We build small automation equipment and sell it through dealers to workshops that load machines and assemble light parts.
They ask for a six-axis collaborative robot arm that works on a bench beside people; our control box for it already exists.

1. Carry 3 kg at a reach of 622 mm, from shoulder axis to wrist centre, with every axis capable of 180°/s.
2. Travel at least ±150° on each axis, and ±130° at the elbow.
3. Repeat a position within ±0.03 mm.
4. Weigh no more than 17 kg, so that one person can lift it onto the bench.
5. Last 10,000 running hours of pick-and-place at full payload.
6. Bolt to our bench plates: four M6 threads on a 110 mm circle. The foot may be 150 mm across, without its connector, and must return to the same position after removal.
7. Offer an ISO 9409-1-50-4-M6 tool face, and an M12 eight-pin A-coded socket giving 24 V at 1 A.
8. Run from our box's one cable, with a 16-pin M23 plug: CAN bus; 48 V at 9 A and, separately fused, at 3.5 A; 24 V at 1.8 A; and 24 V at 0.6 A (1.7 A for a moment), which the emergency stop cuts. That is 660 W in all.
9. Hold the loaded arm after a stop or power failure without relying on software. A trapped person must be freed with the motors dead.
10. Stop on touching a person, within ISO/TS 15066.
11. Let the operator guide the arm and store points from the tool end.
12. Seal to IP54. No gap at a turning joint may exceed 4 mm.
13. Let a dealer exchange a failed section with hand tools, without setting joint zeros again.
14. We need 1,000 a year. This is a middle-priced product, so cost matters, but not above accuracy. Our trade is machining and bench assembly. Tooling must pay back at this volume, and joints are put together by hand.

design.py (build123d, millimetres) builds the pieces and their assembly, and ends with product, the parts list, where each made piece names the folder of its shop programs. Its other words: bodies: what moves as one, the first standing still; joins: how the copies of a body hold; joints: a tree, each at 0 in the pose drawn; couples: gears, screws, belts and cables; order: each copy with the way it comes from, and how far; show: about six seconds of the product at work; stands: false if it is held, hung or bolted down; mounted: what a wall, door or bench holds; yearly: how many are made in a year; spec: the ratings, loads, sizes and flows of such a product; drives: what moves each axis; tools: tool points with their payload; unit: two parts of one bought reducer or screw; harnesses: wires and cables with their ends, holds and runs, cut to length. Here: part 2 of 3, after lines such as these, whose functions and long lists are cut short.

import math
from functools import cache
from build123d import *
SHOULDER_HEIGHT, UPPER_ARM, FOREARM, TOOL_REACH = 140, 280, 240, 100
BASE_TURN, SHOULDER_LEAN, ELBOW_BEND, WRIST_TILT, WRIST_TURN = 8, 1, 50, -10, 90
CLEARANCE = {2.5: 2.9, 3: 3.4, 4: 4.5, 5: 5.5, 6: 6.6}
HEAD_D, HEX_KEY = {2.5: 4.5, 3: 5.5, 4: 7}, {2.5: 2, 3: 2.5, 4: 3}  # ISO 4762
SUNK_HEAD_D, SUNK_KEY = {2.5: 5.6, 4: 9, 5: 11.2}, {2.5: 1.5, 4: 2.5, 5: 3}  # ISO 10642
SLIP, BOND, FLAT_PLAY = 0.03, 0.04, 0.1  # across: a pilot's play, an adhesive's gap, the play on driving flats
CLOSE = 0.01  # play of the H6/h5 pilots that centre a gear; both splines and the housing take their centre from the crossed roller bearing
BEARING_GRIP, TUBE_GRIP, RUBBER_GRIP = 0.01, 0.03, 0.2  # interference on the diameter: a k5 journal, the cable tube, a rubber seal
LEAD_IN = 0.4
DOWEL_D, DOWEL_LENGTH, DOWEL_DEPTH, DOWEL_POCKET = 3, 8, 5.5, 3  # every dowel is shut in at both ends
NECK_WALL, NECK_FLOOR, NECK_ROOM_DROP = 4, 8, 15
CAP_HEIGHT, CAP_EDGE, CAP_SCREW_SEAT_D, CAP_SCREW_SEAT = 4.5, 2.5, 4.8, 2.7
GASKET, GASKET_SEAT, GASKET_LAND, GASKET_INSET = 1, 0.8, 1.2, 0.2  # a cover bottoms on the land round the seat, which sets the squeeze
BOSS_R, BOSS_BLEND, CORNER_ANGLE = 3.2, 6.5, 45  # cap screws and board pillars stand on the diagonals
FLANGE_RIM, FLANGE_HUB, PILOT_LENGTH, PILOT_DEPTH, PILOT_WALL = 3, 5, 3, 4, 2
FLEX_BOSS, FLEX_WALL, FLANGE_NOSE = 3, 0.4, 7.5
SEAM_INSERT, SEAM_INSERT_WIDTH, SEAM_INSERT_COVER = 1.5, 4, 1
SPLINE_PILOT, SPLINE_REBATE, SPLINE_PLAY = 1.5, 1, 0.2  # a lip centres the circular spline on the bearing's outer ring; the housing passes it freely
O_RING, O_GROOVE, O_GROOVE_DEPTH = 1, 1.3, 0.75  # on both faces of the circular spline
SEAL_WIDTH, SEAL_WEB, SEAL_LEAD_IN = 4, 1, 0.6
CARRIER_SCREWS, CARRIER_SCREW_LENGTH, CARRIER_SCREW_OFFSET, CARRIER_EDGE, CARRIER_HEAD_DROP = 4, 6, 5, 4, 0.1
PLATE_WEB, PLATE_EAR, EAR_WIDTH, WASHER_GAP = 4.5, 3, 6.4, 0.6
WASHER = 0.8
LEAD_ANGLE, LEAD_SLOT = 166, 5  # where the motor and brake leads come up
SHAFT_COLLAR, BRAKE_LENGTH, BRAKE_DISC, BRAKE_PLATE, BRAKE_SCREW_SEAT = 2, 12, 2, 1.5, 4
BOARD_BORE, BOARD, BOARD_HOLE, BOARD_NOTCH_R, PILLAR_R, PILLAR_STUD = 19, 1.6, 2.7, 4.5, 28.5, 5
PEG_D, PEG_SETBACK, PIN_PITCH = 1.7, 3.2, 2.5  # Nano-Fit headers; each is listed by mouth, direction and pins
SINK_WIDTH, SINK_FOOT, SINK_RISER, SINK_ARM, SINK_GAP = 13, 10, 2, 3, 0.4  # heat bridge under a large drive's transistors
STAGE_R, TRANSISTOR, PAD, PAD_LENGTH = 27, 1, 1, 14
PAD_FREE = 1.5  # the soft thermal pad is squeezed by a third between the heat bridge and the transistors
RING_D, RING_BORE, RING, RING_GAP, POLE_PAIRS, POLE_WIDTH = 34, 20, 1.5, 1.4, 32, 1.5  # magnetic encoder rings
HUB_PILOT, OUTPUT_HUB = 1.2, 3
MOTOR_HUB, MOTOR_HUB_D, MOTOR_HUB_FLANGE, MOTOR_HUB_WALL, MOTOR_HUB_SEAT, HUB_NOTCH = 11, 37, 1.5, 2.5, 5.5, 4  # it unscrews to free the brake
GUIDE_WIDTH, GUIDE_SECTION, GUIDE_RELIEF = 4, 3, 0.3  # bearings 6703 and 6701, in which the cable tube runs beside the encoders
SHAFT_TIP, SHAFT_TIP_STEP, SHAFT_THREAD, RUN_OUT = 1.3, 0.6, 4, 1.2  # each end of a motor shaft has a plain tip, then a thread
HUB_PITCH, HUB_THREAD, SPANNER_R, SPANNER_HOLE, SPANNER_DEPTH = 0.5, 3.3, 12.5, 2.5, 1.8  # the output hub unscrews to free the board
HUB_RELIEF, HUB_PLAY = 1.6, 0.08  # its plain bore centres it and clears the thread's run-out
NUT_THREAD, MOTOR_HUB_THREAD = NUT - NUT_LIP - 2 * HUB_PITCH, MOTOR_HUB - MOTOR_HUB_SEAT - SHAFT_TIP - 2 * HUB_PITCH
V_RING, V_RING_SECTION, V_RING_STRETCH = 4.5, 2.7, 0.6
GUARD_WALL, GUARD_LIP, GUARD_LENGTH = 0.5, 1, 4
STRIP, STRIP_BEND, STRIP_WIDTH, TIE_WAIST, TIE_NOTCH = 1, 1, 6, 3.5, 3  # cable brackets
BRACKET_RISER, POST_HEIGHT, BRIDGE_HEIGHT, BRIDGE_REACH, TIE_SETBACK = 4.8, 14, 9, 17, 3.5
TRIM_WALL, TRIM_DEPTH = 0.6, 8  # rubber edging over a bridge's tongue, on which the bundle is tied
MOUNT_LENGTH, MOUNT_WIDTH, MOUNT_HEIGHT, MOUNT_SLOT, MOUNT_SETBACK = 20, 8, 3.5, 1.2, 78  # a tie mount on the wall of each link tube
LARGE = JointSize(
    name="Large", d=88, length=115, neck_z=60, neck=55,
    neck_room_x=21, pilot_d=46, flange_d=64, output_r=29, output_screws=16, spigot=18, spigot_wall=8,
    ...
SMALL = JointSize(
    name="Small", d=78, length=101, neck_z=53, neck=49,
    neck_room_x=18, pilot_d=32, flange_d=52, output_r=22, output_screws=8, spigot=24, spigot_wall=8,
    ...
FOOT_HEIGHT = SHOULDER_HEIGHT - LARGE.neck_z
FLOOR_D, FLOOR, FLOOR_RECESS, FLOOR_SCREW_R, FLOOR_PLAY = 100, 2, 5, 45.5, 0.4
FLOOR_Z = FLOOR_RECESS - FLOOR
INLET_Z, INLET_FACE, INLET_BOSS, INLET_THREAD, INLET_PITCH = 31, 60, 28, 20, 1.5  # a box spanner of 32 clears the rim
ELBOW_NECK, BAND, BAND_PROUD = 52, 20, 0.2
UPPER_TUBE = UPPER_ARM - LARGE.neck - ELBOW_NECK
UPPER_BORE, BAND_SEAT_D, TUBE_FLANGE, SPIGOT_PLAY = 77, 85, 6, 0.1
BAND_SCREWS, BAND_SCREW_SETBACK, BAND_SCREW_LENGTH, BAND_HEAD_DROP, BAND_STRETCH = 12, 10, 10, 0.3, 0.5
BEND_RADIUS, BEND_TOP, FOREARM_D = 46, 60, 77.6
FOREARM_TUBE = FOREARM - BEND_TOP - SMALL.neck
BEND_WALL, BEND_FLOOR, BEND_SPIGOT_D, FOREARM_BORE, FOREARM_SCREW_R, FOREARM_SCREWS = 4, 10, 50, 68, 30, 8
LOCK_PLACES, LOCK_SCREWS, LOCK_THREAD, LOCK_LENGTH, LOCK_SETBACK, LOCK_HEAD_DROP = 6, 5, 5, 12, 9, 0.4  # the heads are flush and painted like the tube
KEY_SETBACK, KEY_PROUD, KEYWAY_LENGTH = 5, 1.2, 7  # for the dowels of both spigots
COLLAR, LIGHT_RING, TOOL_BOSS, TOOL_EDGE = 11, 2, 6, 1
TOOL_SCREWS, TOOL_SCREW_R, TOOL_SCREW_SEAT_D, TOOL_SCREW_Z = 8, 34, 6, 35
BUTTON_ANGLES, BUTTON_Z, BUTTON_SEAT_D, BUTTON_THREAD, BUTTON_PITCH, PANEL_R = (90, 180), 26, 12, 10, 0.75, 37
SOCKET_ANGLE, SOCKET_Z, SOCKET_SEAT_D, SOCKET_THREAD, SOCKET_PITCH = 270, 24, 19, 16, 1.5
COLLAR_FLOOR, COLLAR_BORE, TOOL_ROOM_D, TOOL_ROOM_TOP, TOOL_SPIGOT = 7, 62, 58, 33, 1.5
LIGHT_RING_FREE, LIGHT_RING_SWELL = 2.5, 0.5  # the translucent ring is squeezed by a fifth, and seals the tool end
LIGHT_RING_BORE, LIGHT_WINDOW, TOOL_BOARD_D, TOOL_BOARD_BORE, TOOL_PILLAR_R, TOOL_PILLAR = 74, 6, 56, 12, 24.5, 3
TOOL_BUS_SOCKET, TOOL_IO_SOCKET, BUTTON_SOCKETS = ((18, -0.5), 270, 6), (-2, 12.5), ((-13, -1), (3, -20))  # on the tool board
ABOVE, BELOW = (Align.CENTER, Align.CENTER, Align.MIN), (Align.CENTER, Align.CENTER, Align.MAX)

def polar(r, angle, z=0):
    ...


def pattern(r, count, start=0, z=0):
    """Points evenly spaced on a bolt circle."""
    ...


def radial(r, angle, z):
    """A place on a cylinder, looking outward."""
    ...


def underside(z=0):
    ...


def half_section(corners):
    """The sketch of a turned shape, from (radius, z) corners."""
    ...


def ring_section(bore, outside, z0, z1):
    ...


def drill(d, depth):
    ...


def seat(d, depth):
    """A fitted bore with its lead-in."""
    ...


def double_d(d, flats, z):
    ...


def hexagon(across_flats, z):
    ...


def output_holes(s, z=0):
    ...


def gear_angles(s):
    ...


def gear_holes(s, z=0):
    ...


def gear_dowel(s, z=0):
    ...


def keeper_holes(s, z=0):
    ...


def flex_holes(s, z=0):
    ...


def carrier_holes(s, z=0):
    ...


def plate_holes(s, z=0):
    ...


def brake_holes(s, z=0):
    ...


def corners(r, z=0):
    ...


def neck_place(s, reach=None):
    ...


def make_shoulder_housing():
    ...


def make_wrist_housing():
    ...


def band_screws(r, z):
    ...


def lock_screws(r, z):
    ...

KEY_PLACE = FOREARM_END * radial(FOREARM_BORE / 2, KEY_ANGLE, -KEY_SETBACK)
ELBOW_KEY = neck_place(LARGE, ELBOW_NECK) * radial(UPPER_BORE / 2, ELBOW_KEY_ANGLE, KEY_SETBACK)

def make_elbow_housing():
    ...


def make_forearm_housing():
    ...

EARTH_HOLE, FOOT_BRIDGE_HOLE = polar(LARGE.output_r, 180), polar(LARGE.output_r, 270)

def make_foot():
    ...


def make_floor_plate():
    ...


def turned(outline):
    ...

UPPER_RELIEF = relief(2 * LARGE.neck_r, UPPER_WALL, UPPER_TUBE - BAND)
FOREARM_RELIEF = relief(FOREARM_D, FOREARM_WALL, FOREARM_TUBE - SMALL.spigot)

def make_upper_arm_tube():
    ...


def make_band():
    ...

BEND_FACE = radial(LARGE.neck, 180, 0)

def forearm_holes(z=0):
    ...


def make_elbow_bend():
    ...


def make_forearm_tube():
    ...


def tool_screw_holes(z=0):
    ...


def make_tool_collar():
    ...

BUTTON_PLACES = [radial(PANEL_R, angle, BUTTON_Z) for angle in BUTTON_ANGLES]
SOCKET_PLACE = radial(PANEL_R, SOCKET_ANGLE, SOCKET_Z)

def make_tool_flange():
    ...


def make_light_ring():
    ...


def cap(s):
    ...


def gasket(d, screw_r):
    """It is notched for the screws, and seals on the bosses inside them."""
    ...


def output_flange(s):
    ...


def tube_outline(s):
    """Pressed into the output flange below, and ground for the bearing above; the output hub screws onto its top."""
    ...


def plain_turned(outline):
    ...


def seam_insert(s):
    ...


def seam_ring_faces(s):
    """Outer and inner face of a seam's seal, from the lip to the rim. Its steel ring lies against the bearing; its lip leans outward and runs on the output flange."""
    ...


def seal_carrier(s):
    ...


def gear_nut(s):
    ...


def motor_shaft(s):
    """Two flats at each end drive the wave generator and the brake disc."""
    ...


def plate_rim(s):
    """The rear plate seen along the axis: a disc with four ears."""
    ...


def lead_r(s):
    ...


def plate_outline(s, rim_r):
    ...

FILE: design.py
def rear_plate(s):
    with BuildPart() as part:
        revolve(turned(plate_outline(s, s.r)))
        extrude(plate_rim(s), s.length, mode=Mode.INTERSECT)
        with Locations(*plate_holes(s, s.brake_z)):
            drill(CLEARANCE[3], PLATE_EAR)
        with Locations(*brake_holes(s, s.brake_z)):
            drill(2.5, PLATE_WEB)
        with BuildSketch(Plane.XY.offset(s.plate_z)):
            SlotCenterPoint(polar(s.stator_d / 2 + 1, LEAD_ANGLE)[:2], polar(lead_r(s), LEAD_ANGLE)[:2], LEAD_SLOT)
        extrude(amount=PLATE_WEB, mode=Mode.SUBTRACT)
    return part.part


def motor_hub_outline(s):
    """It screws down on the shaft's tip, inside the brake's bore; its rim centres the encoder ring, and under that lies the cable tube's bearing."""
    body, floor, core_r = s.nose_d / 2 + MOTOR_HUB_WALL, -GUIDE_RELIEF - GUIDE_WIDTH, (s.nose_d - HUB_PITCH) / 2
    thread_z, web_r = -MOTOR_HUB_SEAT - SHAFT_TIP, s.shaft_bore / 2
    outside = [(body, -MOTOR_HUB, LEAD_IN), (body, -MOTOR_HUB_FLANGE), (MOTOR_HUB_D / 2, -MOTOR_HUB_FLANGE, LEAD_IN), (MOTOR_HUB_D / 2, HUB_PILOT)]
    bore = [(s.nose_d / 2, -MOTOR_HUB), (s.nose_d / 2, MOTOR_HUB_THREAD - MOTOR_HUB), (core_r, MOTOR_HUB_THREAD - MOTOR_HUB), (core_r, thread_z), (s.tip_d / 2, thread_z),
            (s.tip_d / 2, -MOTOR_HUB_SEAT), (web_r, -MOTOR_HUB_SEAT), (web_r, floor - GUIDE_RELIEF), (s.guide_d / 2 - 0.8, floor - GUIDE_RELIEF),
            (s.guide_d / 2 - 0.8, floor), (s.guide_d / 2, floor), (s.guide_d / 2, 0, GUIDE_RELIEF), ((RING_D + BOND) / 2, 0), ((RING_D + BOND) / 2, HUB_PILOT, GUIDE_RELIEF)]
    return outside, bore


def motor_hub(s):
    with BuildPart() as part:
        revolve(turned(motor_hub_outline(s)))
        Box(s.d, HUB_NOTCH, HUB_PILOT, align=ABOVE, mode=Mode.SUBTRACT)  # notches for a face spanner
    return part.part


def output_hub_outline(s):
    pilot = (RING_BORE - BOND) / 2
    outside = [(pilot, -HUB_PILOT, LEAD_IN), (pilot, 0), (RING_D / 2, 0), (RING_D / 2, OUTPUT_HUB, 1)]
    plain, thread_z = (s.tube_seat_d + HUB_PLAY) / 2, HUB_RELIEF - HUB_PILOT
    return outside, [(plain, -HUB_PILOT), (plain, thread_z), (s.tube_seat_d / 2, thread_z), (s.tube_seat_d / 2, OUTPUT_HUB)]


def output_hub(s):
    with BuildPart() as part:
        revolve(turned(output_hub_outline(s)))
        with Locations(*pattern(SPANNER_R, 2, 0, OUTPUT_HUB)):
            drill(SPANNER_HOLE, SPANNER_DEPTH)
    return part.part


def bracket(path, hole_d, tie_place):
    """A bent strip with a screw hole at its foot and a waist for a cable tie."""
    with BuildPart() as part:
        with BuildSketch(Plane.XZ):
            with BuildLine():
                middle = FilletPolyline(*path, radius=STRIP_BEND + STRIP / 2)
                offset(middle, STRIP / 2, kind=Kind.INTERSECTION, side=Side.LEFT)
            make_face()
            with BuildLine():
                middle = FilletPolyline(*path, radius=STRIP_BEND + STRIP / 2)
                offset(middle, STRIP / 2, kind=Kind.INTERSECTION, side=Side.RIGHT)
            make_face()
        extrude(amount=STRIP_WIDTH / 2, both=True)
        with Locations((0, 0, STRIP)):
            drill(hole_d, STRIP)
        with BuildSketch(Plane(tie_place)):
            with Locations(*pattern(TIE_WAIST / 2 + TIE_NOTCH, 2, 90)):
                SlotOverall(2 * TIE_NOTCH, TIE_NOTCH, rotation=90)
        extrude(amount=STRIP, both=True, mode=Mode.SUBTRACT)
    return part.part


def make_tie_post():
    x = BRACKET_RISER + STRIP / 2
    return bracket([(-STRIP_WIDTH / 2, STRIP / 2), (x, STRIP / 2), (x, POST_HEIGHT)], CLEARANCE[3], radial(x, 0, POST_HEIGHT - TIE_SETBACK))


def make_tie_bridge():
    x, z = BRACKET_RISER + STRIP / 2, BRIDGE_HEIGHT - STRIP / 2
    return bracket([(-STRIP_WIDTH / 2, STRIP / 2), (x, STRIP / 2), (x, z), (BRIDGE_REACH, z)], CLEARANCE[2.5], Pos(BRIDGE_REACH - TIE_SETBACK, 0, z))


def sink_profile():
    """The heat bridge as extruded: its foot stands on an ear of the rear plate, and its arm reaches over the brake."""
    s = LARGE
    inner, outer, tip, top = s.brake_d / 2 + SINK_GAP, s.plate_screw_r + HEAD_D[3] / 2, STAGE_R - PAD_LENGTH / 2, s.board_z - s.brake_z - TRANSISTOR - PAD
    return [(inner, 0), (outer, 0), (outer, SINK_FOOT), (inner + SINK_RISER, SINK_FOOT), (inner + SINK_RISER, top), (tip, top), (tip, top - SINK_ARM), (inner, top - SINK_ARM)]


def make_heat_bridge():
    with BuildPart() as part:
        with BuildSketch(Plane.YZ) as section:
            Polygon(*sink_profile(), align=None)
            fillet(section.vertices(), LEAD_IN)
        extrude(amount=SINK_WIDTH / 2, both=True)
        with Locations((0, LARGE.plate_screw_r, SINK_FOOT)):
            drill(CLEARANCE[3], SINK_FOOT)
    return part.part


def peg_holes(*sockets):
    for middle, turn, pins in sockets:
        with Locations(Pos(middle) * Rot(0, 0, turn) * Pos(-PEG_SETBACK, 0)), GridLocations(0, PIN_PITCH * (pins / 2 - 1), 1, 2):
            Circle(PEG_D / 2, mode=Mode.SUBTRACT)


def drive_board(s):
    with BuildPart() as part:
        with BuildSketch():
            Circle(s.board_d / 2)
            Circle(BOARD_BORE / 2, mode=Mode.SUBTRACT)
            with Locations(*corners(PILLAR_R)):
                Circle(BOARD_HOLE / 2, mode=Mode.SUBTRACT)
            with Locations(*pattern(s.board_notch_at, 2, LEAD_ANGLE)):
                Circle(BOARD_NOTCH_R, mode=Mode.SUBTRACT)
            if s is LARGE:
                with PolarLocations(s.room_r - BOSS_R - 1, 4, CORNER_ANGLE):  # flats that clear the cap screws' bosses
                    Rectangle(s.r, s.r, align=(Align.MIN, Align.CENTER), mode=Mode.SUBTRACT)
            peg_holes(*s.sockets.values())
        extrude(amount=BOARD)
    return part.part


def make_tool_board():
    with BuildPart() as part:
        with BuildSketch():
            Circle(TOOL_BOARD_D / 2)
            Circle(TOOL_BOARD_BORE / 2, mode=Mode.SUBTRACT)
            with Locations(*corners(TOOL_PILLAR_R)):
                Circle(BOARD_HOLE / 2, mode=Mode.SUBTRACT)
            peg_holes(TOOL_BUS_SOCKET)
        extrude(amount=BOARD)
    return part.part


# ================================================================ bought units
def plain_ring(bore, outside, z0, z1):
    with BuildPart() as part:
        revolve(ring_section(bore, outside, z0, z1))
    return part.part


def raceway(s, gap):
    r, middle = s.race_d / 2 + gap, FLANGE_RIM + s.cross_width / 2
    return [(r, FLANGE_RIM), (r, middle - 2), (r + 2, middle), (r, middle + 2), (r, s.cross_top)]


def cross_inner(s):
    with BuildPart() as part:
        revolve(half_section([(s.cross_bore / 2, s.cross_top), (s.cross_bore / 2, FLANGE_RIM, LEAD_IN), *raceway(s, 0)]))
        with Locations(*output_holes(s, s.cross_top)):
            drill(CLEARANCE[3], s.cross_width)
    return part.part


def cross_outer(s):
    r, pilot, step_z = (s.gear_d - CLOSE) / 2, (s.spline_pilot_d - CLOSE) / 2, s.cross_top - SPLINE_PILOT - SPLINE_PLAY
    with BuildPart() as part:
        revolve(half_section([(r, FLANGE_RIM, LEAD_IN), (r, step_z, LEAD_IN), (pilot, step_z), (pilot, s.cross_top, LEAD_IN), *raceway(s, SLIP)[::-1]]))
        with Locations(*gear_holes(s, s.cross_top)):
            drill(3, s.cross_width)
        with Locations(*keeper_holes(s, s.cross_top)):
            drill(2.5, s.cross_width)
    return part.part


def flexspline(s):
    r, boss_r, floor = s.cup_d / 2, s.flex_r + s.flex_thread, FLANGE_HUB + FLEX_BOSS
    teeth_z = s.gear_top - s.spline_width
    with BuildPart() as part:
        revolve(half_section([(s.flex_bore / 2, FLANGE_HUB, LEAD_IN), (boss_r, FLANGE_HUB), (boss_r, floor - FLEX_WALL), (r, floor - FLEX_WALL), (r, teeth_z),
                              (r + FLEX_WALL, teeth_z), (r + FLEX_WALL, s.gear_top), (r - FLEX_WALL, s.gear_top), (r - FLEX_WALL, floor), (s.flex_bore / 2, floor)]))
        with Locations(*flex_holes(s, floor)):
            drill(CLEARANCE[s.flex_thread], FLEX_BOSS)
    return part.part


def keeper_z(s):
    return s.cross_top + 7


def o_ring_heights(s):
    return s.cross_top + O_GROOVE_DEPTH / 2, s.gear_top - O_GROOVE_DEPTH / 2


def circular_spline(s):
    r, teeth_r, teeth_z, skirt_r = (s.gear_d - SPLINE_PLAY) / 2, s.cup_d / 2 + FLEX_WALL + 0.1, s.gear_top - s.spline_width, s.race_d / 2 + 0.3
    pilot, lip_z = s.spline_pilot_d / 2, s.cross_top - SPLINE_PILOT
    with BuildPart() as part:
        revolve(half_section([(skirt_r, s.cross_top), (pilot, s.cross_top), (pilot, lip_z), (r, lip_z), (r, s.gear_top, LEAD_IN),
                              (teeth_r, s.gear_top), (teeth_r, teeth_z, LEAD_IN), (skirt_r, teeth_z)]))
        for z in o_ring_heights(s):
            revolve(ring_section(s.o_ring_bore, s.o_ring_bore + 2 * O_GROOVE, z - O_GROOVE_DEPTH / 2, z + O_GROOVE_DEPTH / 2), mode=Mode.SUBTRACT)
        with Locations(*gear_holes(s, s.gear_top)):
            drill(CLEARANCE[3], s.cup_length)
        with Locations(gear_dowel(s, s.gear_top)):
            drill(DOWEL_D, DOWEL_LENGTH / 2)
        with Locations(*keeper_holes(s, s.gear_top)):
            drill(CAP_SCREW_SEAT_D, s.gear_top - keeper_z(s))
            drill(CLEARANCE[2.5], s.cup_length)
    return part.part


def o_ring(s):
    with BuildPart() as part:
        Torus((s.o_ring_bore + O_RING) / 2, O_RING / 2)
    return part.part


def wave_generator(s):
    """Its hardened hub reaches through the shaft seal, which runs on it, and bears on the front bearing's inner ring."""
    r, hub_r, land_r, z = s.cup_d / 2 - FLEX_WALL - 0.05, s.nose_d / 2 + 3, s.seal_bore / 2, s.gear_top - s.spline_width
    with BuildPart() as part:
        revolve(half_section([(0, s.cam_z), (hub_r, s.cam_z), (hub_r, z), (r, z, LEAD_IN), (r, s.gear_top), (land_r, s.gear_top), (land_r, s.front_z, SEAL_LEAD_IN), (0, s.front_z)]))
        extrude(double_d(s.nose_d, s.flats, s.cam_z), s.cup_length, mode=Mode.SUBTRACT)
        with Locations((0, 0, s.front_z)):
            seat(s.nose_d, s.front_z - s.gear_top + 1.2)
    return part.part


def stator(s):
    r, bore, coil_in, coil_out = (s.stator_d - BOND) / 2, s.stator_bore / 2, s.stator_bore / 2 + 2, s.winding_d / 2
    z0, z1 = s.stack_z, s.stack_z + s.stack
    with BuildPart() as part:
        revolve(half_section([(bore, z0), (coil_in, z0), (coil_in, z0 - s.end_turns, 1), (coil_out, z0 - s.end_turns, 1), (coil_out, z0), (r, z0, LEAD_IN),
                              (r, z1), (coil_out, z1), (coil_out, z1 + s.end_turns, LEAD_IN), (coil_in, z1 + s.end_turns, 1), (coil_in, z1), (bore, z1)]))
    return part.part


def brake_body(s):
    """Pressure plate, armature and magnet, with the room in which the disc runs."""
    bore, r, room = s.nose_d / 2 + MOTOR_HUB_WALL + 0.5, s.brake_d / 2, s.brake_screw_r - 2.5
    z0, z1 = s.brake_z + BRAKE_PLATE - 0.1, s.brake_z + BRAKE_PLATE + BRAKE_DISC + 0.1
    top = s.brake_top
    with BuildPart() as part:
        revolve(half_section([(bore, s.brake_z), (r, s.brake_z), (r, top, LEAD_IN), (bore, top), (bore, z1), (room, z1), (room, z0), (bore, z0)]))
        with Locations(*brake_holes(s, top)):
            drill(CAP_SCREW_SEAT_D, BRAKE_SCREW_SEAT)
            drill(CLEARANCE[2.5], BRAKE_LENGTH)
        if s is LARGE:
            with Locations(*corners(PILLAR_R, top)):
                drill(2.5, 6)
    return part.part


def brake_disc(s):
    with BuildPart() as part:
        with Locations((0, 0, s.brake_z + BRAKE_PLATE)):
            Cylinder(s.brake_screw_r - 3, BRAKE_DISC, align=ABOVE)
        extrude(double_d(s.nose_d + SLIP, s.flats, s.brake_z), BRAKE_LENGTH, mode=Mode.SUBTRACT)
    return part.part


def ball_track(ring_d, width, gap):
    r, middle, ridge = ring_d / 2 + gap, width / 2, width / 7
    return [(r, 0), (r, middle - ridge), (r + ridge, middle), (r, middle + ridge), (r, width)]


def ball_inner(bore, ring_d, width):
    with BuildPart() as part:
        revolve(half_section([(bore / 2, 0, 0.3), *ball_track(ring_d, width, 0), (bore / 2, width, 0.3)]))
    return part.part


def ball_outer(d, ring_d, width):
    with BuildPart() as part:
        revolve(half_section([(d / 2, 0, 0.3), (d / 2, width, 0.3), *ball_track(ring_d, width, SLIP)[::-1]]))
    return part.part


def shaft_seal(s):
    lip, r, z0, z1 = (s.seal_bore - RUBBER_GRIP) / 2, (s.seal_d + RUBBER_GRIP) / 2, s.seal_z, s.seal_z + SEAL_WIDTH
    with BuildPart() as part:
        revolve(half_section([(r, z0, 0.3), (r, z1), (lip + 0.6, z1), (lip, z0 + 1), (lip, z0 + 0.5), (lip + 1, z0 + 0.5), (lip + 1.4, z1 - 1), (r - 1, z1 - 1), (r - 1, z0)]))
    return part.part


def vee_ring(s):
    """Stretched onto the cable tube; its lip runs on the gear nut and keeps the gear's grease from the encoders."""
    bore, r, lip = (s.tube_d - V_RING_STRETCH) / 2, s.tube_d / 2 + V_RING_SECTION, V_RING + RUBBER_GRIP / 2  # the lip stands 1 further out when free
    with BuildPart() as part:
        revolve(half_section([(bore, 0), (r, 0), (r, 2.2), (bore + 0.9, 2.2), (r, lip - 0.6), (r, lip), (bore, 2.8)]))
    return part.part


def cable_guard(s):
    r, bore = (s.tube_bore - BOND) / 2, s.tube_bore / 2 - GUARD_WALL
    with BuildPart() as part:
        revolve(half_section([(bore, -GUARD_LENGTH), (r, -GUARD_LENGTH, 0.3), (r, 0), (r + 1, 0), (r + 1, GUARD_LIP, 0.3), (bore, GUARD_LIP, 0.8)]))
    return part.part


def pillar(length):
    """A hexagon pillar M2.5: a stud below, a thread above."""
    with BuildPart() as part:
        extrude(hexagon(4, 0), length)
        Cylinder(2.5 / 2, PILLAR_STUD, align=BELOW)
        with Locations((0, 0, length)):
            drill(2.5, PILLAR_STUD)
    return part.part


def cap_screw(thread, length):
    with BuildPart() as part:
        revolve(half_section([(0, -length), (thread / 2, -length, 0.12 * thread), (thread / 2, 0), (HEAD_D[thread] / 2, 0), (HEAD_D[thread] / 2, thread, 0.1 * thread), (0, thread)]))
        extrude(hexagon(HEX_KEY[thread], 0.45 * thread), thread, mode=Mode.SUBTRACT)
    return part.part


def sunk_screw(thread, length):
    r, head_r = thread / 2, SUNK_HEAD_D[thread] / 2
    with BuildPart() as part:
        revolve(half_section([(0, -length), (r, -length, 0.1 * thread), (r, r - head_r), (head_r, 0), (0, 0)]))
        extrude(hexagon(SUNK_KEY[thread], 0), -0.45 * thread, mode=Mode.SUBTRACT)
    return part.part


def make_edge_trim():
    with BuildPart() as part:
        with BuildSketch(Plane.XZ) as section:
            with Locations((-TRIM_DEPTH, 0)):
                Rectangle(TRIM_DEPTH + TRIM_WALL, STRIP + 2 * TRIM_WALL, align=(Align.MIN, Align.CENTER))
                Rectangle(TRIM_DEPTH, STRIP, align=(Align.MIN, Align.CENTER), mode=Mode.SUBTRACT)
            fillet(section.vertices().group_by(Axis.X)[-1], TRIM_WALL)
        extrude(amount=STRIP_WIDTH / 2, both=True)
    return part.part


def make_tie_mount():
    """Its adhesive back follows the tube's wall."""
    r = FOREARM_RELIEF[0] / 2
    with BuildPart() as part:
        with BuildSketch(Plane.YZ):
            Circle(r, align=(Align.CENTER, Align.MAX))
            Rectangle(MOUNT_WIDTH, MOUNT_HEIGHT, align=(Align.CENTER, Align.MAX), mode=Mode.INTERSECT)
        extrude(amount=MOUNT_LENGTH / 2, both=True)
        with Locations((0, 0, -MOUNT_HEIGHT / 2)):
            Box(TIE_NOTCH, MOUNT_WIDTH, MOUNT_SLOT, mode=Mode.SUBTRACT)
    return part.part


def make_thermal_pad():
    with BuildPart() as part:
        Box(SINK_WIDTH, PAD_LENGTH, PAD_FREE, align=ABOVE)
    return part.part


def make_dowel():
    with BuildPart() as part:
        Cylinder(DOWEL_D / 2, DOWEL_LENGTH, align=ABOVE)
        chamfer(part.edges().filter_by(GeomType.CIRCLE), 0.3)
    return part.part


BUTTON_DEPTH, SOCKET_DEPTH, INLET_DEPTH = 10, 12, 18  # behind the panel
INLET_SHELL, INLET_BORE, INLET_LENGTH, INLET_HEXAGON = 23, 20, 16, 24


def make_button():
    with BuildPart() as part:
        revolve(half_section([(0, -BUTTON_DEPTH), (BUTTON_THREAD / 2, -BUTTON_DEPTH, LEAD_IN), (BUTTON_THREAD / 2, 0), (5.8, 0), (5.8, 1.8, LEAD_IN), (4, 1.8), (3.6, 2.3), (0, 2.3)]))
    return part.part


def make_tool_socket():
    """M12, A-coded, eight contacts, IEC 61076-2-101."""
    with BuildPart() as part:
        revolve(half_section([(0, -SOCKET_DEPTH), (SOCKET_THREAD / 2, -SOCKET_DEPTH, LEAD_IN), (SOCKET_THREAD / 2, 0), (9, 0), (9, 2.5, LEAD_IN), (6, 2.5), (6, -6), (4.1, -6), (4.1, 2), (0, 2)]))
        with Locations((0, 0, 2), *pattern(2.75, 7, 0, 2)):
            drill(0.9, 6)
    return part.part


def inlet_pins(z):
    return [*pattern(7, 11, 0, z), *pattern(3, 5, 0, z)]


def make_base_socket():
    """M23 receptacle with 16 pins: one for each of the twelve bus wires, and a thirteenth that earths the foot."""
    shell, bore = INLET_SHELL / 2, INLET_BORE / 2
    with BuildPart() as part:
        revolve(half_section([(0, -INLET_DEPTH), (INLET_THREAD / 2, -INLET_DEPTH, 1), (INLET_THREAD / 2, 0), (shell, 0), (shell, INLET_LENGTH, LEAD_IN), (bore, INLET_LENGTH), (bore, 5), (0, 5)]))
        extrude(hexagon(INLET_HEXAGON, 0), 3)
        with Locations(*inlet_pins(5)):
            Cylinder(0.5, 8, align=ABOVE)
    return part.part


# ================================================================ the two sizes of each joint piece, and the screws
def make_large_cap(): return cap(LARGE)
def make_large_gasket(): return gasket(LARGE.d, LARGE.room_r)
def make_large_output_flange(): return output_flange(LARGE)
def make_large_cable_tube(): return plain_turned(tube_outline(LARGE))
def make_large_seam_ring(): return plain_turned(seam_ring_faces(LARGE))
def make_large_seam_insert(): return seam_insert(LARGE)
def make_large_seal_carrier(): return seal_carrier(LARGE)
def make_large_motor_shaft(): return motor_shaft(LARGE)
def make_large_rear_plate(): return rear_plate(LARGE)
def make_large_motor_hub(): return motor_hub(LARGE)
def make_large_gear_nut(): return gear_nut(LARGE)
def make_drive_board(): return drive_board(LARGE)
def make_large_output_hub(): return output_hub(LARGE)
def make_large_cross_roller_inner_ring(): return cross_inner(LARGE)
def make_large_cross_roller_outer_ring(): return cross_outer(LARGE)
def make_large_flexspline(): return flexspline(LARGE)
def make_large_circular_spline(): return circular_spline(LARGE)
def make_large_wave_generator(): return wave_generator(LARGE)
def make_large_stator(): return stator(LARGE)
def make_large_rotor(): return plain_ring(LARGE.rotor_bore, LARGE.stator_bore - 1, 0, LARGE.stack)
def make_large_brake(): return brake_body(LARGE)
def make_large_brake_disc(): return brake_disc(LARGE)
def make_large_bearing_inner_ring(): return ball_inner(LARGE.shaft_d, LARGE.ball_ring_d, LARGE.ball_width)
def make_large_bearing_outer_ring(): return ball_outer(LARGE.ball_d, LARGE.ball_ring_d, LARGE.ball_width)
def make_large_tube_bearing_inner_ring(): return ball_inner(LARGE.tube_d, LARGE.tube_d + 2, GUIDE_WIDTH)
def make_large_tube_bearing_outer_ring(): return ball_outer(LARGE.guide_d, LARGE.tube_d + 2, GUIDE_WIDTH)
def make_large_gear_seal(): return o_ring(LARGE)
def make_large_shaft_seal(): return shaft_seal(LARGE)
def make_large_vee_ring(): return vee_ring(LARGE)
def make_large_wave_washer(): return plain_ring(LARGE.ball_shoulder_d - 1, LARGE.ball_d - 0.6, 0, WASHER)
def make_large_cable_guard(): return cable_guard(LARGE)
def make_large_pillar(): return pillar(LARGE.pillar)
def make_large_gear_screw(): return cap_screw(3, LARGE.gear_screw)
def make_large_flexspline_screw(): return cap_screw(LARGE.flex_thread, 8)


def make_small_cap(): return cap(SMALL)
def make_small_gasket(): return gasket(SMALL.d, SMALL.room_r)
def make_small_output_flange(): return output_flange(SMALL)
def make_small_cable_tube(): return plain_turned(tube_outline(SMALL))
def make_small_seam_ring(): return plain_turned(seam_ring_faces(SMALL))
def make_small_seam_insert(): return seam_insert(SMALL)
def make_small_seal_carrier(): return seal_carrier(SMALL)
def make_small_motor_shaft(): return motor_shaft(SMALL)
def make_small_rear_plate(): return rear_plate(SMALL)
def make_small_motor_hub(): return motor_hub(SMALL)
def make_small_gear_nut(): return gear_nut(SMALL)
def make_wrist_drive_board(): return drive_board(SMALL)
def make_small_output_hub(): return output_hub(SMALL)
def make_small_cross_roller_inner_ring(): return cross_inner(SMALL)
def make_small_cross_roller_outer_ring(): return cross_outer(SMALL)
def make_small_flexspline(): return flexspline(SMALL)
def make_small_circular_spline(): return circular_spline(SMALL)
def make_small_wave_generator(): return wave_generator(SMALL)
def make_small_stator(): return stator(SMALL)
def make_small_rotor(): return plain_ring(SMALL.rotor_bore, SMALL.stator_bore - 1, 0, SMALL.stack)
def make_small_brake(): return brake_body(SMALL)
def make_small_brake_disc(): return brake_disc(SMALL)
def make_small_bearing_inner_ring(): return ball_inner(SMALL.shaft_d, SMALL.ball_ring_d, SMALL.ball_width)
def make_small_bearing_outer_ring(): return ball_outer(SMALL.ball_d, SMALL.ball_ring_d, SMALL.ball_width)
def make_small_tube_bearing_inner_ring(): return ball_inner(SMALL.tube_d, SMALL.tube_d + 2, GUIDE_WIDTH)
def make_small_tube_bearing_outer_ring(): return ball_outer(SMALL.guide_d, SMALL.tube_d + 2, GUIDE_WIDTH)
def make_small_gear_seal(): return o_ring(SMALL)
def make_small_shaft_seal(): return shaft_seal(SMALL)
def make_small_vee_ring(): return vee_ring(SMALL)
def make_small_wave_washer(): return plain_ring(SMALL.ball_shoulder_d - 1, SMALL.ball_d - 0.6, 0, WASHER)
def make_small_cable_guard(): return cable_guard(SMALL)
def make_small_pillar(): return pillar(SMALL.pillar)
def make_small_gear_screw(): return cap_screw(3, SMALL.gear_screw)
def make_small_flexspline_screw(): return cap_screw(SMALL.flex_thread, 8)


def make_floor_gasket(): return gasket(FLOOR_D, FLOOR_SCREW_R)
def make_gear_dowel(): return make_dowel()
def make_tool_board_spacer(): return plain_ring(BOARD_HOLE, 5, 0, TOOL_PILLAR)
def make_encoder_ring(): return plain_ring(RING_BORE, RING_D, 0, RING)
def make_floor_screw(): return cap_screw(2.5, 6)
def make_earth_screw(): return cap_screw(3, 6)
def make_upper_arm_screw(): return cap_screw(3, 12)
def make_forearm_screw(): return cap_screw(4, 14)
def make_tool_screw(): return cap_screw(3, 30)
def make_tool_board_screw(): return cap_screw(2.5, 10)
def make_keeper_screw(): return cap_screw(2.5, 12)
def make_output_screw(): return cap_screw(3, 25)
def make_plate_screw(): return cap_screw(3, 10)
def make_heat_bridge_screw(): return cap_screw(3, 20)
def make_brake_screw(): return cap_screw(2.5, 12)
def make_board_screw(): return cap_screw(2.5, 6)
def make_cap_screw(): return cap_screw(2.5, 8)
def make_band_screw(): return sunk_screw(4, BAND_SCREW_LENGTH)
def make_lock_screw(): return sunk_screw(LOCK_THREAD, LOCK_LENGTH)
def make_carrier_screw(): return sunk_screw(2.5, CARRIER_SCREW_LENGTH)


# ================================================================ where the links and joints stand
def frame(origin, x_dir, z_dir):
    return Location(Plane(origin, x_dir, z_dir))


WRIST_OFFSET = SMALL.neck_z + SMALL.neck
FOOT = Rot(0, 0, -BASE_TURN)
UPPER = Pos(0, 0, SHOULDER_HEIGHT) * Rot(SHOULDER_LEAN, 0, 0)
ELBOW = UPPER * Pos(0, 0, UPPER_ARM) * Rot(ELBOW_BEND, 0, 0)
WRIST_1 = ELBOW * Pos(-WRIST_OFFSET, 0, FOREARM) * Rot(WRIST_TILT, 0, 0)
WRIST_2 = WRIST_1 * Pos(0, 0, WRIST_OFFSET) * Rot(0, 0, WRIST_TURN)
TOOL = WRIST_2 * radial(SMALL.neck_z, 180, 0)

SIZE = {1: LARGE, 2: LARGE, 3: LARGE, 4: SMALL, 5: SMALL, 6: SMALL}
HOUSING = {
    1: frame((0, 0, FOOT_HEIGHT), (-1, 0, 0), (0, 0, 1)),
    2: UPPER * frame((-LARGE.neck, 0, 0), (0, 0, 1), (-1, 0, 0)),
    3: UPPER * frame((-LARGE.neck, 0, UPPER_ARM), (0, 0, -1), (-1, 0, 0)),
    4: ELBOW * frame((-SMALL.neck_z, 0, FOREARM), (0, 0, -1), (1, 0, 0)),
    5: WRIST_1 * frame((0, 0, SMALL.neck_z), (1, 0, 0), (0, 0, -1)),
    6: TOOL * underside()}
OUTPUT = {  # the face that each joint's output flange is bolted to
    1: FOOT * Pos(0, 0, FOOT_HEIGHT),
    2: HOUSING[1] * neck_place(LARGE),
    3: ELBOW * BEND_FACE,
    4: HOUSING[5] * neck_place(SMALL),
    5: HOUSING[6] * neck_place(SMALL),
    6: TOOL * underside()}
UPPER_TUBE_PLACE = HOUSING[2] * neck_place(LARGE)
FOREARM_PLACE = ELBOW * Pos(0, 0, BEND_TOP)
MOUNTS = [UPPER_TUBE_PLACE * radial(UPPER_RELIEF[0] / 2, 0, UPPER_TUBE - MOUNT_SETBACK), FOREARM_PLACE * radial(FOREARM_RELIEF[0] / 2, 180, FOREARM_TUBE - MOUNT_SETBACK)]
INLET_PLACE = FOOT * radial(INLET_FACE, 90, INLET_Z) * Rot(0, 0, 30)
FOOT_CEILING = FOOT_HEIGHT - NECK_FLOOR
FOOT_BRIDGE = FOOT * Pos(FOOT_BRIDGE_HOLE) * Rot(0, 0, 90) * underside(FOOT_CEILING)
EARTH_PLACE, EARTH_LUG = FOOT * Pos(EARTH_HOLE) * underside(FOOT_CEILING), 0.8
BRIDGE_CORNER = 2  # the board screw that also holds the tie bridge
BRIDGE_ANGLE = CORNER_ANGLE + 90 * BRIDGE_CORNER


def axes(s=None):
    return [axis for axis in SIZE if s in (None, SIZE[axis])]


def in_housings(s, *points):
    return [HOUSING[axis] * Pos(point) for axis in axes(s) for point in points or [(0, 0, 0)]]


def on_outputs(s, *points):
    return [OUTPUT[axis] * Pos(point) for axis in axes(s) for point in points or [(0, 0, 0)]]


def over_bracket(points, index):
    """Screw places, one of which is raised by the bracket that it holds."""
    return [(x, y, z + STRIP * (k == index)) for k, (x, y, z) in enumerate(points)]


def plate_screws(s):
    """The first holds the tie post too; in a large joint the heat bridge's screw takes the place of the second."""
    return [p for k, p in enumerate(over_bracket(plate_holes(s, s.brake_z), 0)) if s is SMALL or k != 1]


def bridge_place(r, z):
    return Pos(polar(r, BRIDGE_ANGLE, z)) * Rot(0, 0, BRIDGE_ANGLE + 180)


TOOL_BOARD_TOP = COLLAR_FLOOR + TOOL_PILLAR + BOARD
BRIDGES = [*(HOUSING[a] * bridge_place(PILLAR_R, s.board_top) for a, s in SIZE.items()), FOOT_BRIDGE, TOOL * bridge_place(TOOL_PILLAR_R, TOOL_BOARD_TOP)]


def copies(piece, places):
    return [place * piece for place in places]


if __name__ == "__main__":
    assembly = Compound(children=[
        FOOT * make_foot(),  # Foot-1
        FOOT * Pos(0, 0, FLOOR_Z + FLOOR) * make_floor_gasket(),  # Floor gasket-1
        FOOT * Pos(0, 0, FLOOR_Z) * make_floor_plate(),  # Floor plate-1
        *copies(make_floor_screw(), [FOOT * Pos(p) * underside(FLOOR_Z) for p in corners(FLOOR_SCREW_R)]),  # Floor screw
        INLET_PLACE * make_base_socket(),  # Base socket-1
        EARTH_PLACE * Pos(0, 0, EARTH_LUG) * make_earth_screw(),  # Earth screw-1
        *copies(make_shoulder_housing(), [HOUSING[1], HOUSING[2]]),  # Shoulder housing
        UPPER_TUBE_PLACE * make_upper_arm_tube(),  # Upper arm tube-1
        *copies(make_upper_arm_screw(), [UPPER_TUBE_PLACE * Pos(p) for p in output_holes(LARGE, TUBE_FLANGE)]),  # Upper arm screw
        *copies(make_band_screw(), [UPPER_TUBE_PLACE * p for p in band_screws(BAND_SEAT_D / 2 - BAND_HEAD_DROP, UPPER_TUBE - BAND_SCREW_SETBACK)]),  # Band screw
        UPPER_TUBE_PLACE * Pos(0, 0, UPPER_TUBE - BAND) * make_band(),  # Band-1
        HOUSING[3] * make_elbow_housing(),  # Elbow housing-1
        ELBOW * make_elbow_bend(),  # Elbow bend-1
        FOREARM_PLACE * make_forearm_tube(),  # Forearm tube-1

        *copies(make_forearm_screw(), [FOREARM_PLACE * Pos(p) for p in forearm_holes(TUBE_FLANGE)]),  # Forearm screw
        *copies(make_lock_screw(), [FOREARM_PLACE * p for p in lock_screws(FOREARM_D / 2 - LOCK_HEAD_DROP, FOREARM_TUBE - LOCK_SETBACK)]),  # Lock screw
        HOUSING[4] * make_forearm_housing(),  # Forearm housing-1
        *copies(make_wrist_housing(), [HOUSING[5], HOUSING[6]]),  # Wrist housing
        TOOL * make_tool_collar(),  # Tool collar-1
        TOOL * Pos(0, 0, COLLAR - (LIGHT_RING_FREE - LIGHT_RING) / 2) * make_light_ring(),  # Light ring-1
        TOOL * make_tool_flange(),  # Tool flange-1
        *copies(make_tool_screw(), [TOOL * Pos(p) for p in tool_screw_holes(TOOL_SCREW_Z)]),  # Tool screw
        *copies(make_button(), [TOOL * p for p in BUTTON_PLACES]),  # Button
        TOOL * SOCKET_PLACE * make_tool_socket(),  # Tool socket-1
        *copies(make_tool_board_spacer(), [TOOL * Pos(p) for p in corners(TOOL_PILLAR_R, COLLAR_FLOOR)]),  # Tool board spacer
        TOOL * Pos(0, 0, COLLAR_FLOOR + TOOL_PILLAR) * make_tool_board(),  # Tool board-1
        *copies(make_tool_board_screw(), [TOOL * Pos(p) for p in over_bracket(corners(TOOL_PILLAR_R, COLLAR_FLOOR + TOOL_PILLAR + BOARD), BRIDGE_CORNER)]),  # Tool board screw
        *copies(make_large_cap(), in_housings(LARGE)),  # Large cap
        *copies(make_large_gasket(), in_housings(LARGE, (0, 0, LARGE.rim_z - GASKET_SEAT))),  # Large gasket
        *copies(make_large_output_flange(), on_outputs(LARGE)),  # Large output flange
        *copies(make_large_cable_tube(), on_outputs(LARGE)),  # Large cable tube
        *copies(make_large_seam_ring(), in_housings(LARGE)),  # Large seam ring
        *copies(make_large_seam_insert(), in_housings(LARGE, (0, 0, FLANGE_RIM - SEAM_INSERT))),  # Large seam insert
        *copies(make_large_seal_carrier(), in_housings(LARGE)),  # Large seal carrier
        *copies(make_large_motor_shaft(), in_housings(LARGE)),  # Large motor shaft
        *copies(make_large_rear_plate(), in_housings(LARGE)),  # Large rear plate
        *copies(make_large_motor_hub(), in_housings(LARGE, (0, 0, LARGE.motor_ring_z))),  # Large motor hub
        *copies(make_large_output_hub(), on_outputs(LARGE, (0, 0, LARGE.output_hub_z))),  # Large output hub
        *copies(make_large_cross_roller_inner_ring(), on_outputs(LARGE)),  # Large cross roller inner ring
        *copies(make_large_cross_roller_outer_ring(), in_housings(LARGE)),  # Large cross roller outer ring
        *copies(make_large_flexspline(), on_outputs(LARGE)),  # Large flexspline
        *copies(make_large_circular_spline(), in_housings(LARGE)),  # Large circular spline
        *copies(make_large_wave_generator(), in_housings(LARGE)),  # Large wave generator
        *copies(make_large_stator(), in_housings(LARGE)),  # Large stator
        *copies(make_large_rotor(), in_housings(LARGE, (0, 0, LARGE.stack_z))),  # Large rotor
        *copies(make_large_brake(), in_housings(LARGE)),  # Large brake
        *copies(make_large_brake_disc(), in_housings(LARGE)),  # Large brake disc
        *copies(make_large_bearing_inner_ring(), in_housings(LARGE, (0, 0, LARGE.front_z), (0, 0, LARGE.rear_z))),  # Large bearing inner ring
        *copies(make_large_bearing_outer_ring(), in_housings(LARGE, (0, 0, LARGE.front_z), (0, 0, LARGE.rear_z))),  # Large bearing outer ring
        *copies(make_large_tube_bearing_inner_ring(), on_outputs(LARGE, (0, 0, LARGE.guide_z))),  # Large tube bearing inner ring
        *copies(make_large_tube_bearing_outer_ring(), in_housings(LARGE, (0, 0, LARGE.guide_z))),  # Large tube bearing outer ring
        *copies(make_large_gear_nut(), in_housings(LARGE, (0, 0, LARGE.nut_z))),  # Large gear nut
        *copies(make_large_gear_seal(), in_housings(LARGE, *((0, 0, z) for z in o_ring_heights(LARGE)))),  # Large gear seal
        *copies(make_large_shaft_seal(), in_housings(LARGE)),  # Large shaft seal
        *copies(make_large_vee_ring(), on_outputs(LARGE, (0, 0, LARGE.nut_z - V_RING))),  # Large vee ring
        *copies(make_large_wave_washer(), in_housings(LARGE, (0, 0, LARGE.rear_z + LARGE.ball_width))),  # Large wave washer
        *copies(make_large_cable_guard(), [p * end for p in on_outputs(LARGE) for end in (underside(), Pos(0, 0, LARGE.tube_top))]),  # Large cable guard
        *copies(make_large_pillar(), in_housings(LARGE, *corners(PILLAR_R, LARGE.board_z - LARGE.pillar))),  # Large pillar
        *copies(make_large_gear_screw(), in_housings(LARGE, *gear_holes(LARGE, LARGE.sleeve_top - LARGE.gear_screw_sink))),  # Large gear screw
        *copies(make_large_flexspline_screw(), on_outputs(LARGE, *flex_holes(LARGE, FLANGE_HUB + FLEX_BOSS))),  # Large flexspline screw
        *copies(make_small_cap(), in_housings(SMALL)),  # Small cap
        *copies(make_small_gasket(), in_housings(SMALL, (0, 0, SMALL.rim_z - GASKET_SEAT))),  # Small gasket
        *copies(make_small_output_flange(), on_outputs(SMALL)),  # Small output flange
        *copies(make_small_cable_tube(), on_outputs(SMALL)),  # Small cable tube
        *copies(make_small_seam_ring(), in_housings(SMALL)),  # Small seam ring
        *copies(make_small_seam_insert(), in_housings(SMALL, (0, 0, FLANGE_RIM - SEAM_INSERT))),  # Small seam insert
        *copies(make_small_seal_carrier(), in_housings(SMALL)),  # Small seal carrier
        *copies(make_small_motor_shaft(), in_housings(SMALL)),  # Small motor shaft
        *copies(make_small_rear_plate(), in_housings(SMALL)),  # Small rear plate
        *copies(make_small_motor_hub(), in_housings(SMALL, (0, 0, SMALL.motor_ring_z))),  # Small motor hub
        *copies(make_small_output_hub(), on_outputs(SMALL, (0, 0, SMALL.output_hub_z))),  # Small output hub
        *copies(make_small_cross_roller_inner_ring(), on_outputs(SMALL)),  # Small cross roller inner ring
        *copies(make_small_cross_roller_outer_ring(), in_housings(SMALL)),  # Small cross roller outer ring
        *copies(make_small_flexspline(), on_outputs(SMALL)),  # Small flexspline
        *copies(make_small_circular_spline(), in_housings(SMALL)),  # Small circular spline
        *copies(make_small_wave_generator(), in_housings(SMALL)),  # Small wave generator
        *copies(make_small_stator(), in_housings(SMALL)),  # Small stator
        *copies(make_small_rotor(), in_housings(SMALL, (0, 0, SMALL.stack_z))),  # Small rotor
        *copies(make_small_brake(), in_housings(SMALL)),  # Small brake
        *copies(make_small_brake_disc(), in_housings(SMALL)),  # Small brake disc
        *copies(make_small_bearing_inner_ring(), in_housings(SMALL, (0, 0, SMALL.front_z), (0, 0, SMALL.rear_z))),  # Small bearing inner ring
        *copies(make_small_bearing_outer_ring(), in_housings(SMALL, (0, 0, SMALL.front_z), (0, 0, SMALL.rear_z))),  # Small bearing outer ring
        *copies(make_small_tube_bearing_inner_ring(), on_outputs(SMALL, (0, 0, SMALL.guide_z))),  # Small tube bearing inner ring
        *copies(make_small_tube_bearing_outer_ring(), in_housings(SMALL, (0, 0, SMALL.guide_z))),  # Small tube bearing outer ring
        *copies(make_small_gear_nut(), in_housings(SMALL, (0, 0, SMALL.nut_z))),  # Small gear nut
        *copies(make_small_gear_seal(), in_housings(SMALL, *((0, 0, z) for z in o_ring_heights(SMALL)))),  # Small gear seal
        *copies(make_small_shaft_seal(), in_housings(SMALL)),  # Small shaft seal
        *copies(make_small_vee_ring(), on_outputs(SMALL, (0, 0, SMALL.nut_z - V_RING))),  # Small vee ring
        *copies(make_small_wave_washer(), in_housings(SMALL, (0, 0, SMALL.rear_z + SMALL.ball_width))),  # Small wave washer
        *copies(make_small_cable_guard(), [p * end for p in on_outputs(SMALL) for end in (underside(), Pos(0, 0, SMALL.tube_top))]),  # Small cable guard
        *copies(make_small_pillar(), in_housings(SMALL, *corners(PILLAR_R, SMALL.board_z - SMALL.pillar))),  # Small pillar
        *copies(make_small_gear_screw(), in_housings(SMALL, *gear_holes(SMALL, SMALL.sleeve_top - SMALL.gear_screw_sink))),  # Small gear screw
        *copies(make_small_flexspline_screw(), on_outputs(SMALL, *flex_holes(SMALL, FLANGE_HUB + FLEX_BOSS))),  # Small flexspline screw
        *copies(make_keeper_screw(), [p for s in (LARGE, SMALL) for p in in_housings(s, *keeper_holes(s, keeper_z(s)))]),  # Keeper screw
        *copies(make_carrier_screw(), [p * underside() for s in (LARGE, SMALL) for p in in_housings(s, *carrier_holes(s, s.seal_z + CARRIER_HEAD_DROP))]),  # Carrier screw
        *copies(make_output_screw(), [p for s in (LARGE, SMALL) for p in on_outputs(s, *output_holes(s, s.cross_top))]),  # Output screw
        *copies(make_plate_screw(), [p for s in (LARGE, SMALL) for p in in_housings(s, *plate_screws(s))]),  # Plate screw
        *copies(make_heat_bridge(), in_housings(LARGE, (0, 0, LARGE.brake_z))),  # Heat bridge
        *copies(make_heat_bridge_screw(), in_housings(LARGE, (0, LARGE.plate_screw_r, LARGE.brake_z + SINK_FOOT))),  # Heat bridge screw
        *copies(make_thermal_pad(), in_housings(LARGE, (0, STAGE_R, LARGE.board_z - TRANSISTOR - PAD))),  # Thermal pad
        *copies(make_brake_screw(), [p for s in (LARGE, SMALL) for p in in_housings(s, *brake_holes(s, s.brake_top - BRAKE_SCREW_SEAT))]),  # Brake screw
        *copies(make_board_screw(), [p for s in (LARGE, SMALL) for p in in_housings(s, *over_bracket(corners(PILLAR_R, s.board_top), BRIDGE_CORNER))] + [FOOT_BRIDGE * Pos(0, 0, STRIP)]),  # Board screw
        *copies(make_cap_screw(), [p for s in (LARGE, SMALL) for p in in_housings(s, *corners(s.room_r, s.length - CAP_SCREW_SEAT))]),  # Cap screw
        *copies(make_tie_post(), [HOUSING[a] * Pos(s.plate_screw_r, 0, s.brake_z) * Rot(0, 0, -90) for a, s in SIZE.items()]),  # Tie post
        *copies(make_tie_bridge(), BRIDGES),  # Tie bridge
        *copies(make_edge_trim(), [p * Pos(BRIDGE_REACH, 0, BRIDGE_HEIGHT - STRIP / 2) for p in BRIDGES]),  # Edge trim
        *copies(make_tie_mount(), MOUNTS),  # Tie mount
        *copies(make_drive_board(), in_housings(LARGE, (0, 0, LARGE.board_z))),  # Drive board
        *copies(make_wrist_drive_board(), in_housings(SMALL, (0, 0, SMALL.board_z))),  # Wrist drive board
        *copies(make_encoder_ring(), [p for a, s in SIZE.items() for p in (HOUSING[a] * Pos(0, 0, s.motor_ring_z), OUTPUT[a] * underside(s.output_hub_z))]),  # Encoder ring
        *copies(make_dowel(), [OUTPUT[a] * Pos(s.output_r, 0, -DOWEL_DEPTH) for a, s in SIZE.items()]),  # Dowel
        UPPER_TUBE_PLACE * Pos(LARGE.output_r, 0, -DOWEL_DEPTH) * make_dowel(),  # Dowel-7
        FOREARM_PLACE * Pos(FOREARM_SCREW_R, 0, -DOWEL_DEPTH) * make_dowel(),  # Dowel-8
        TOOL * Pos(polar(TOOL_SCREW_R, CORNER_ANGLE, COLLAR - DOWEL_DEPTH)) * make_dowel(),  # Dowel-9
        HOUSING[4] * KEY_PLACE * Pos(0, 0, KEY_PROUD - DOWEL_LENGTH) * make_dowel(),  # Dowel-10
        HOUSING[3] * ELBOW_KEY * Pos(0, 0, KEY_PROUD - DOWEL_LENGTH) * make_dowel(),  # Dowel-11
        *copies(make_gear_dowel(), [HOUSING[a] * Pos(gear_dowel(s, s.gear_top - DOWEL_LENGTH / 2)) for a, s in SIZE.items()]),  # Gear dowel
    ])

# ================================================================ the copies of each joint, by name
JOINT = {1: "base", 2: "shoulder", 3: "elbow", 4: "wrist 1", 5: "wrist 2", 6: "wrist 3"}
LINK = ["foot", "turret", "upper arm", "forearm", "wrist link 1", "wrist link 2", "tool"]
HOUSING_COPY = {1: "Shoulder housing-1", 2: "Shoulder housing-2", 3: "Elbow housing-1", 4: "Forearm housing-1", 5: "Wrist housing-1", 6: "Wrist housing-2"}
HOUSING_LINK = {1: 1, 2: 2, 3: 2, 4: 3, 5: 4, 6: 5}  # the first two joints stand on their outputs, and their housings turn
OUTPUT_LINK = {1: 0, 2: 1, 3: 3, 4: 4, 5: 5, 6: 6}


def numbered(name, count, before=0):
    return [f"{name}-{before + k + 1}" for k in range(count)]


def sized(axis, name, each=1):
    """A joint's copies of a piece that comes in two sizes."""
    return numbered(f"{SIZE[axis].name} {name}", each, axes(SIZE[axis]).index(axis) * each)


def shared(axis, name, each=1):
    """A joint's copies of a piece that all joints share."""
    return numbered(name, each, (axis - 1) * each)


def one(axis, name):
    return sized(axis, name)[0]


def output_screws(axis):
    return numbered("Output screw", SIZE[axis].output_screws, sum(SIZE[a].output_screws for a in range(1, axis)))


def gear_screws(axis):
    return sized(axis, "gear screw", len(gear_angles(SIZE[axis])))


def rear_plate_screws(axis):
    return numbered("Plate screw", len(plate_screws(SIZE[axis])), sum(len(plate_screws(SIZE[a])) for a in range(1, axis)))


def board_copy(axis):
    return f"{SIZE[axis].board}-{axes(SIZE[axis]).index(axis) + 1}"


def cooling_copies(axis):
    return [f"{name}-{axis}" for name in ("Heat bridge", "Heat bridge screw", "Thermal pad") if SIZE[axis] is LARGE]


def fixed_copies(a):
    singles = ("seam ring", "seam insert", "cross roller outer ring", "circular spline", "seal carrier", "shaft seal", "stator", "wave washer", "rear plate", "brake", "gasket", "cap")
    return [HOUSING_COPY[a], *(one(a, name) for name in singles), *sized(a, "bearing outer ring", 2), *sized(a, "gear seal", 2), *gear_screws(a), *sized(a, "pillar", 4),
            *shared(a, "Keeper screw", 2), *rear_plate_screws(a), *shared(a, "Brake screw", 3), *shared(a, "Board screw", 4), *shared(a, "Cap screw", 4),
            *shared(a, "Carrier screw", CARRIER_SCREWS), f"Gear dowel-{a}", f"Tie post-{a}", f"Tie bridge-{a}", f"Edge trim-{a}", board_copy(a), *cooling_copies(a)]


def output_copies(a):
    singles = ("output flange", "cable tube", "tube bearing inner ring", "cross roller inner ring", "flexspline", "vee ring", "output hub")
    return [*(one(a, name) for name in singles), *sized(a, "cable guard", 2), *sized(a, "flexspline screw", SIZE[a].flex_screws), *output_screws(a),
            f"Dowel-{a}", shared(a, "Encoder ring", 2)[1]]


def rotor_copies(a):
    singles = ("motor shaft", "rotor", "wave generator", "gear nut", "brake disc", "motor hub", "tube bearing outer ring")
    return [*(one(a, name) for name in singles), *sized(a, "bearing inner ring", 2), shared(a, "Encoder ring", 2)[0]]


def at(place, *point):
    return [round(v, 3) for v in (place * Pos(*point)).position]


def way(place, *direction):
    return [round(v, 6) for v in ((place * Pos(*direction)).position - place.position).normalized()]


def joint_joins(a):
    shaft, tube, flange, case = one(a, "motor shaft"), one(a, "cable tube"), one(a, "output flange"), HOUSING_COPY[a]
    motor_ring, output_ring = shared(a, "Encoder ring", 2)
    return [[one(a, "stator"), case, "glue"], [one(a, "shaft seal"), one(a, "seal carrier"), "press"],
            [one(a, "seam ring"), one(a, "seam insert"), "overmould"], [one(a, "seam ring"), case, "snap"],
            *([ring, shaft, "press"] for ring in sized(a, "bearing inner ring", 2)),
            [one(a, "rotor"), shaft, "glue"], [one(a, "tube bearing outer ring"), one(a, "motor hub"), "glue"], [motor_ring, one(a, "motor hub"), "glue"],
            [tube, flange, "press"], [output_ring, one(a, "output hub"), "glue"],
            [one(a, "vee ring"), tube, "press"],  # it is stretched on by hand
            *([[f"Thermal pad-{a}", f"Heat bridge-{a}", "glue"]] if SIZE[a] is LARGE else []),
            *([guard, tube, "glue"] for guard in sized(a, "cable guard", 2))]


# ================================================================ order of assembly
def put(names, place=None, side=1, travel=30):
    """A step that brings copies in along the z axis of a place, from its + or - side."""
    step = {"put": [names] if isinstance(names, str) else names}
    return step if place is None else {**step, "from": way(place, 0, 0, side), "travel": travel}


def group(name, *steps):
    return {"group": name, "steps": list(steps)}


def motor_groups(a):
    """Rotor and encoder hub, then the housing with its motor, brake and wave generator, built and run on the bench.
    A sleeve through the shaft seal backs the front bearing's inner ring while the shaft is pressed in."""
    h, deep = HOUSING[a], SIZE[a].length
    front, rear = zip(sized(a, "bearing inner ring", 2), sized(a, "bearing outer ring", 2))
    from_the_seam = [list(front), f"@carrier {a}", shared(a, "Carrier screw", CARRIER_SCREWS)]
    from_the_cap = [one(a, "stator"), f"@rotor {a}", one(a, "wave washer"), one(a, "rear plate"), f"Tie post-{a}", rear_plate_screws(a),
                    [one(a, "brake"), one(a, "brake disc")], shared(a, "Brake screw", 3), f"@hub {a}", sized(a, "pillar", 4)]
    return [
        group(f"rotor {a}", put(one(a, "motor shaft")), put(one(a, "rotor"), h, 1, 60), put(list(rear), h, 1, 40)),
        group(f"hub {a}", put(one(a, "motor hub")), put([one(a, "tube bearing inner ring"), one(a, "tube bearing outer ring")], h), put(shared(a, "Encoder ring", 2)[0], h)),
        group(f"carrier {a}", put(one(a, "seal carrier")), put(one(a, "shaft seal"), h, -1)),
        group(f"motor {a}", put(HOUSING_COPY[a]), *(put(names, h, -1, 60) for names in from_the_seam), *(put(names, h, 1, deep) for names in from_the_cap),
              put(one(a, "wave generator"), h, -1, 50), put(one(a, "gear nut"), h, -1, 50)),
        group(f"seam {a}", put(one(a, "seam insert")), put(one(a, "seam ring"), h, -1)),
        group(f"flange {a}", put(one(a, "output flange")), put(one(a, "cable tube"), h), put(sized(a, "cable guard", 2)[0], h, -1), put(f"@seam {a}", h, -1))]


def gear_steps(a):
    """Output flange, seam ring, crossed roller bearing and gear go onto the link that they drive.
    Two half shims in the seam hold the seam ring against the bearing until the housing's groove has taken its rim."""
    front_seal, rear_seal = sized(a, "gear seal", 2)
    stack = [f"Dowel-{a}", f"@flange {a}", [one(a, "cross roller inner ring"), one(a, "cross roller outer ring")], output_screws(a), one(a, "flexspline"),
             sized(a, "flexspline screw", SIZE[a].flex_screws), one(a, "vee ring"), front_seal, one(a, "circular spline"), shared(a, "Keeper screw", 2), rear_seal, f"Gear dowel-{a}"]
    return [put(names, HOUSING[a], 1, SIZE[a].length) for names in stack]


def closing_steps(a):
    """Once housing and gear have met: the gear screws, and a large joint's heat bridge."""
    return [put(names, HOUSING[a], 1, SIZE[a].length) for names in (gear_screws(a), *cooling_copies(a))]


def drive_steps(a):
    """Drive board and output encoder. They go in only after the bus has been tied to the post under the board."""
    h = HOUSING[a]
    return [put(board_copy(a), h, 1, 40),
            group(f"encoder {a}", put(one(a, "output hub")), put(shared(a, "Encoder ring", 2)[1], h, -1)), put(f"@encoder {a}", h), put(sized(a, "cable guard", 2)[1], h),
            put(f"@bridge {a}", h, 1, 40), put(shared(a, "Board screw", 4), h, 1, 40)]


def cap_steps(a):
    return [put(names, HOUSING[a]) for names in (one(a, "gasket"), one(a, "cap"), shared(a, "Cap screw", 4))]


def mount_step(k):
    """A tie mount goes in at its tube's open end, and is pressed onto the wall."""
    moves = (((0, 0, -1), MOUNT_LENGTH), ((-1, 0, 0), MOUNT_SETBACK + MOUNT_LENGTH))
    return {"put": [f"Tie mount-{k}"], "path": [[round(travel * v, 3) for v in way(MOUNTS[k - 1], *direction)] for direction, travel in moves]}
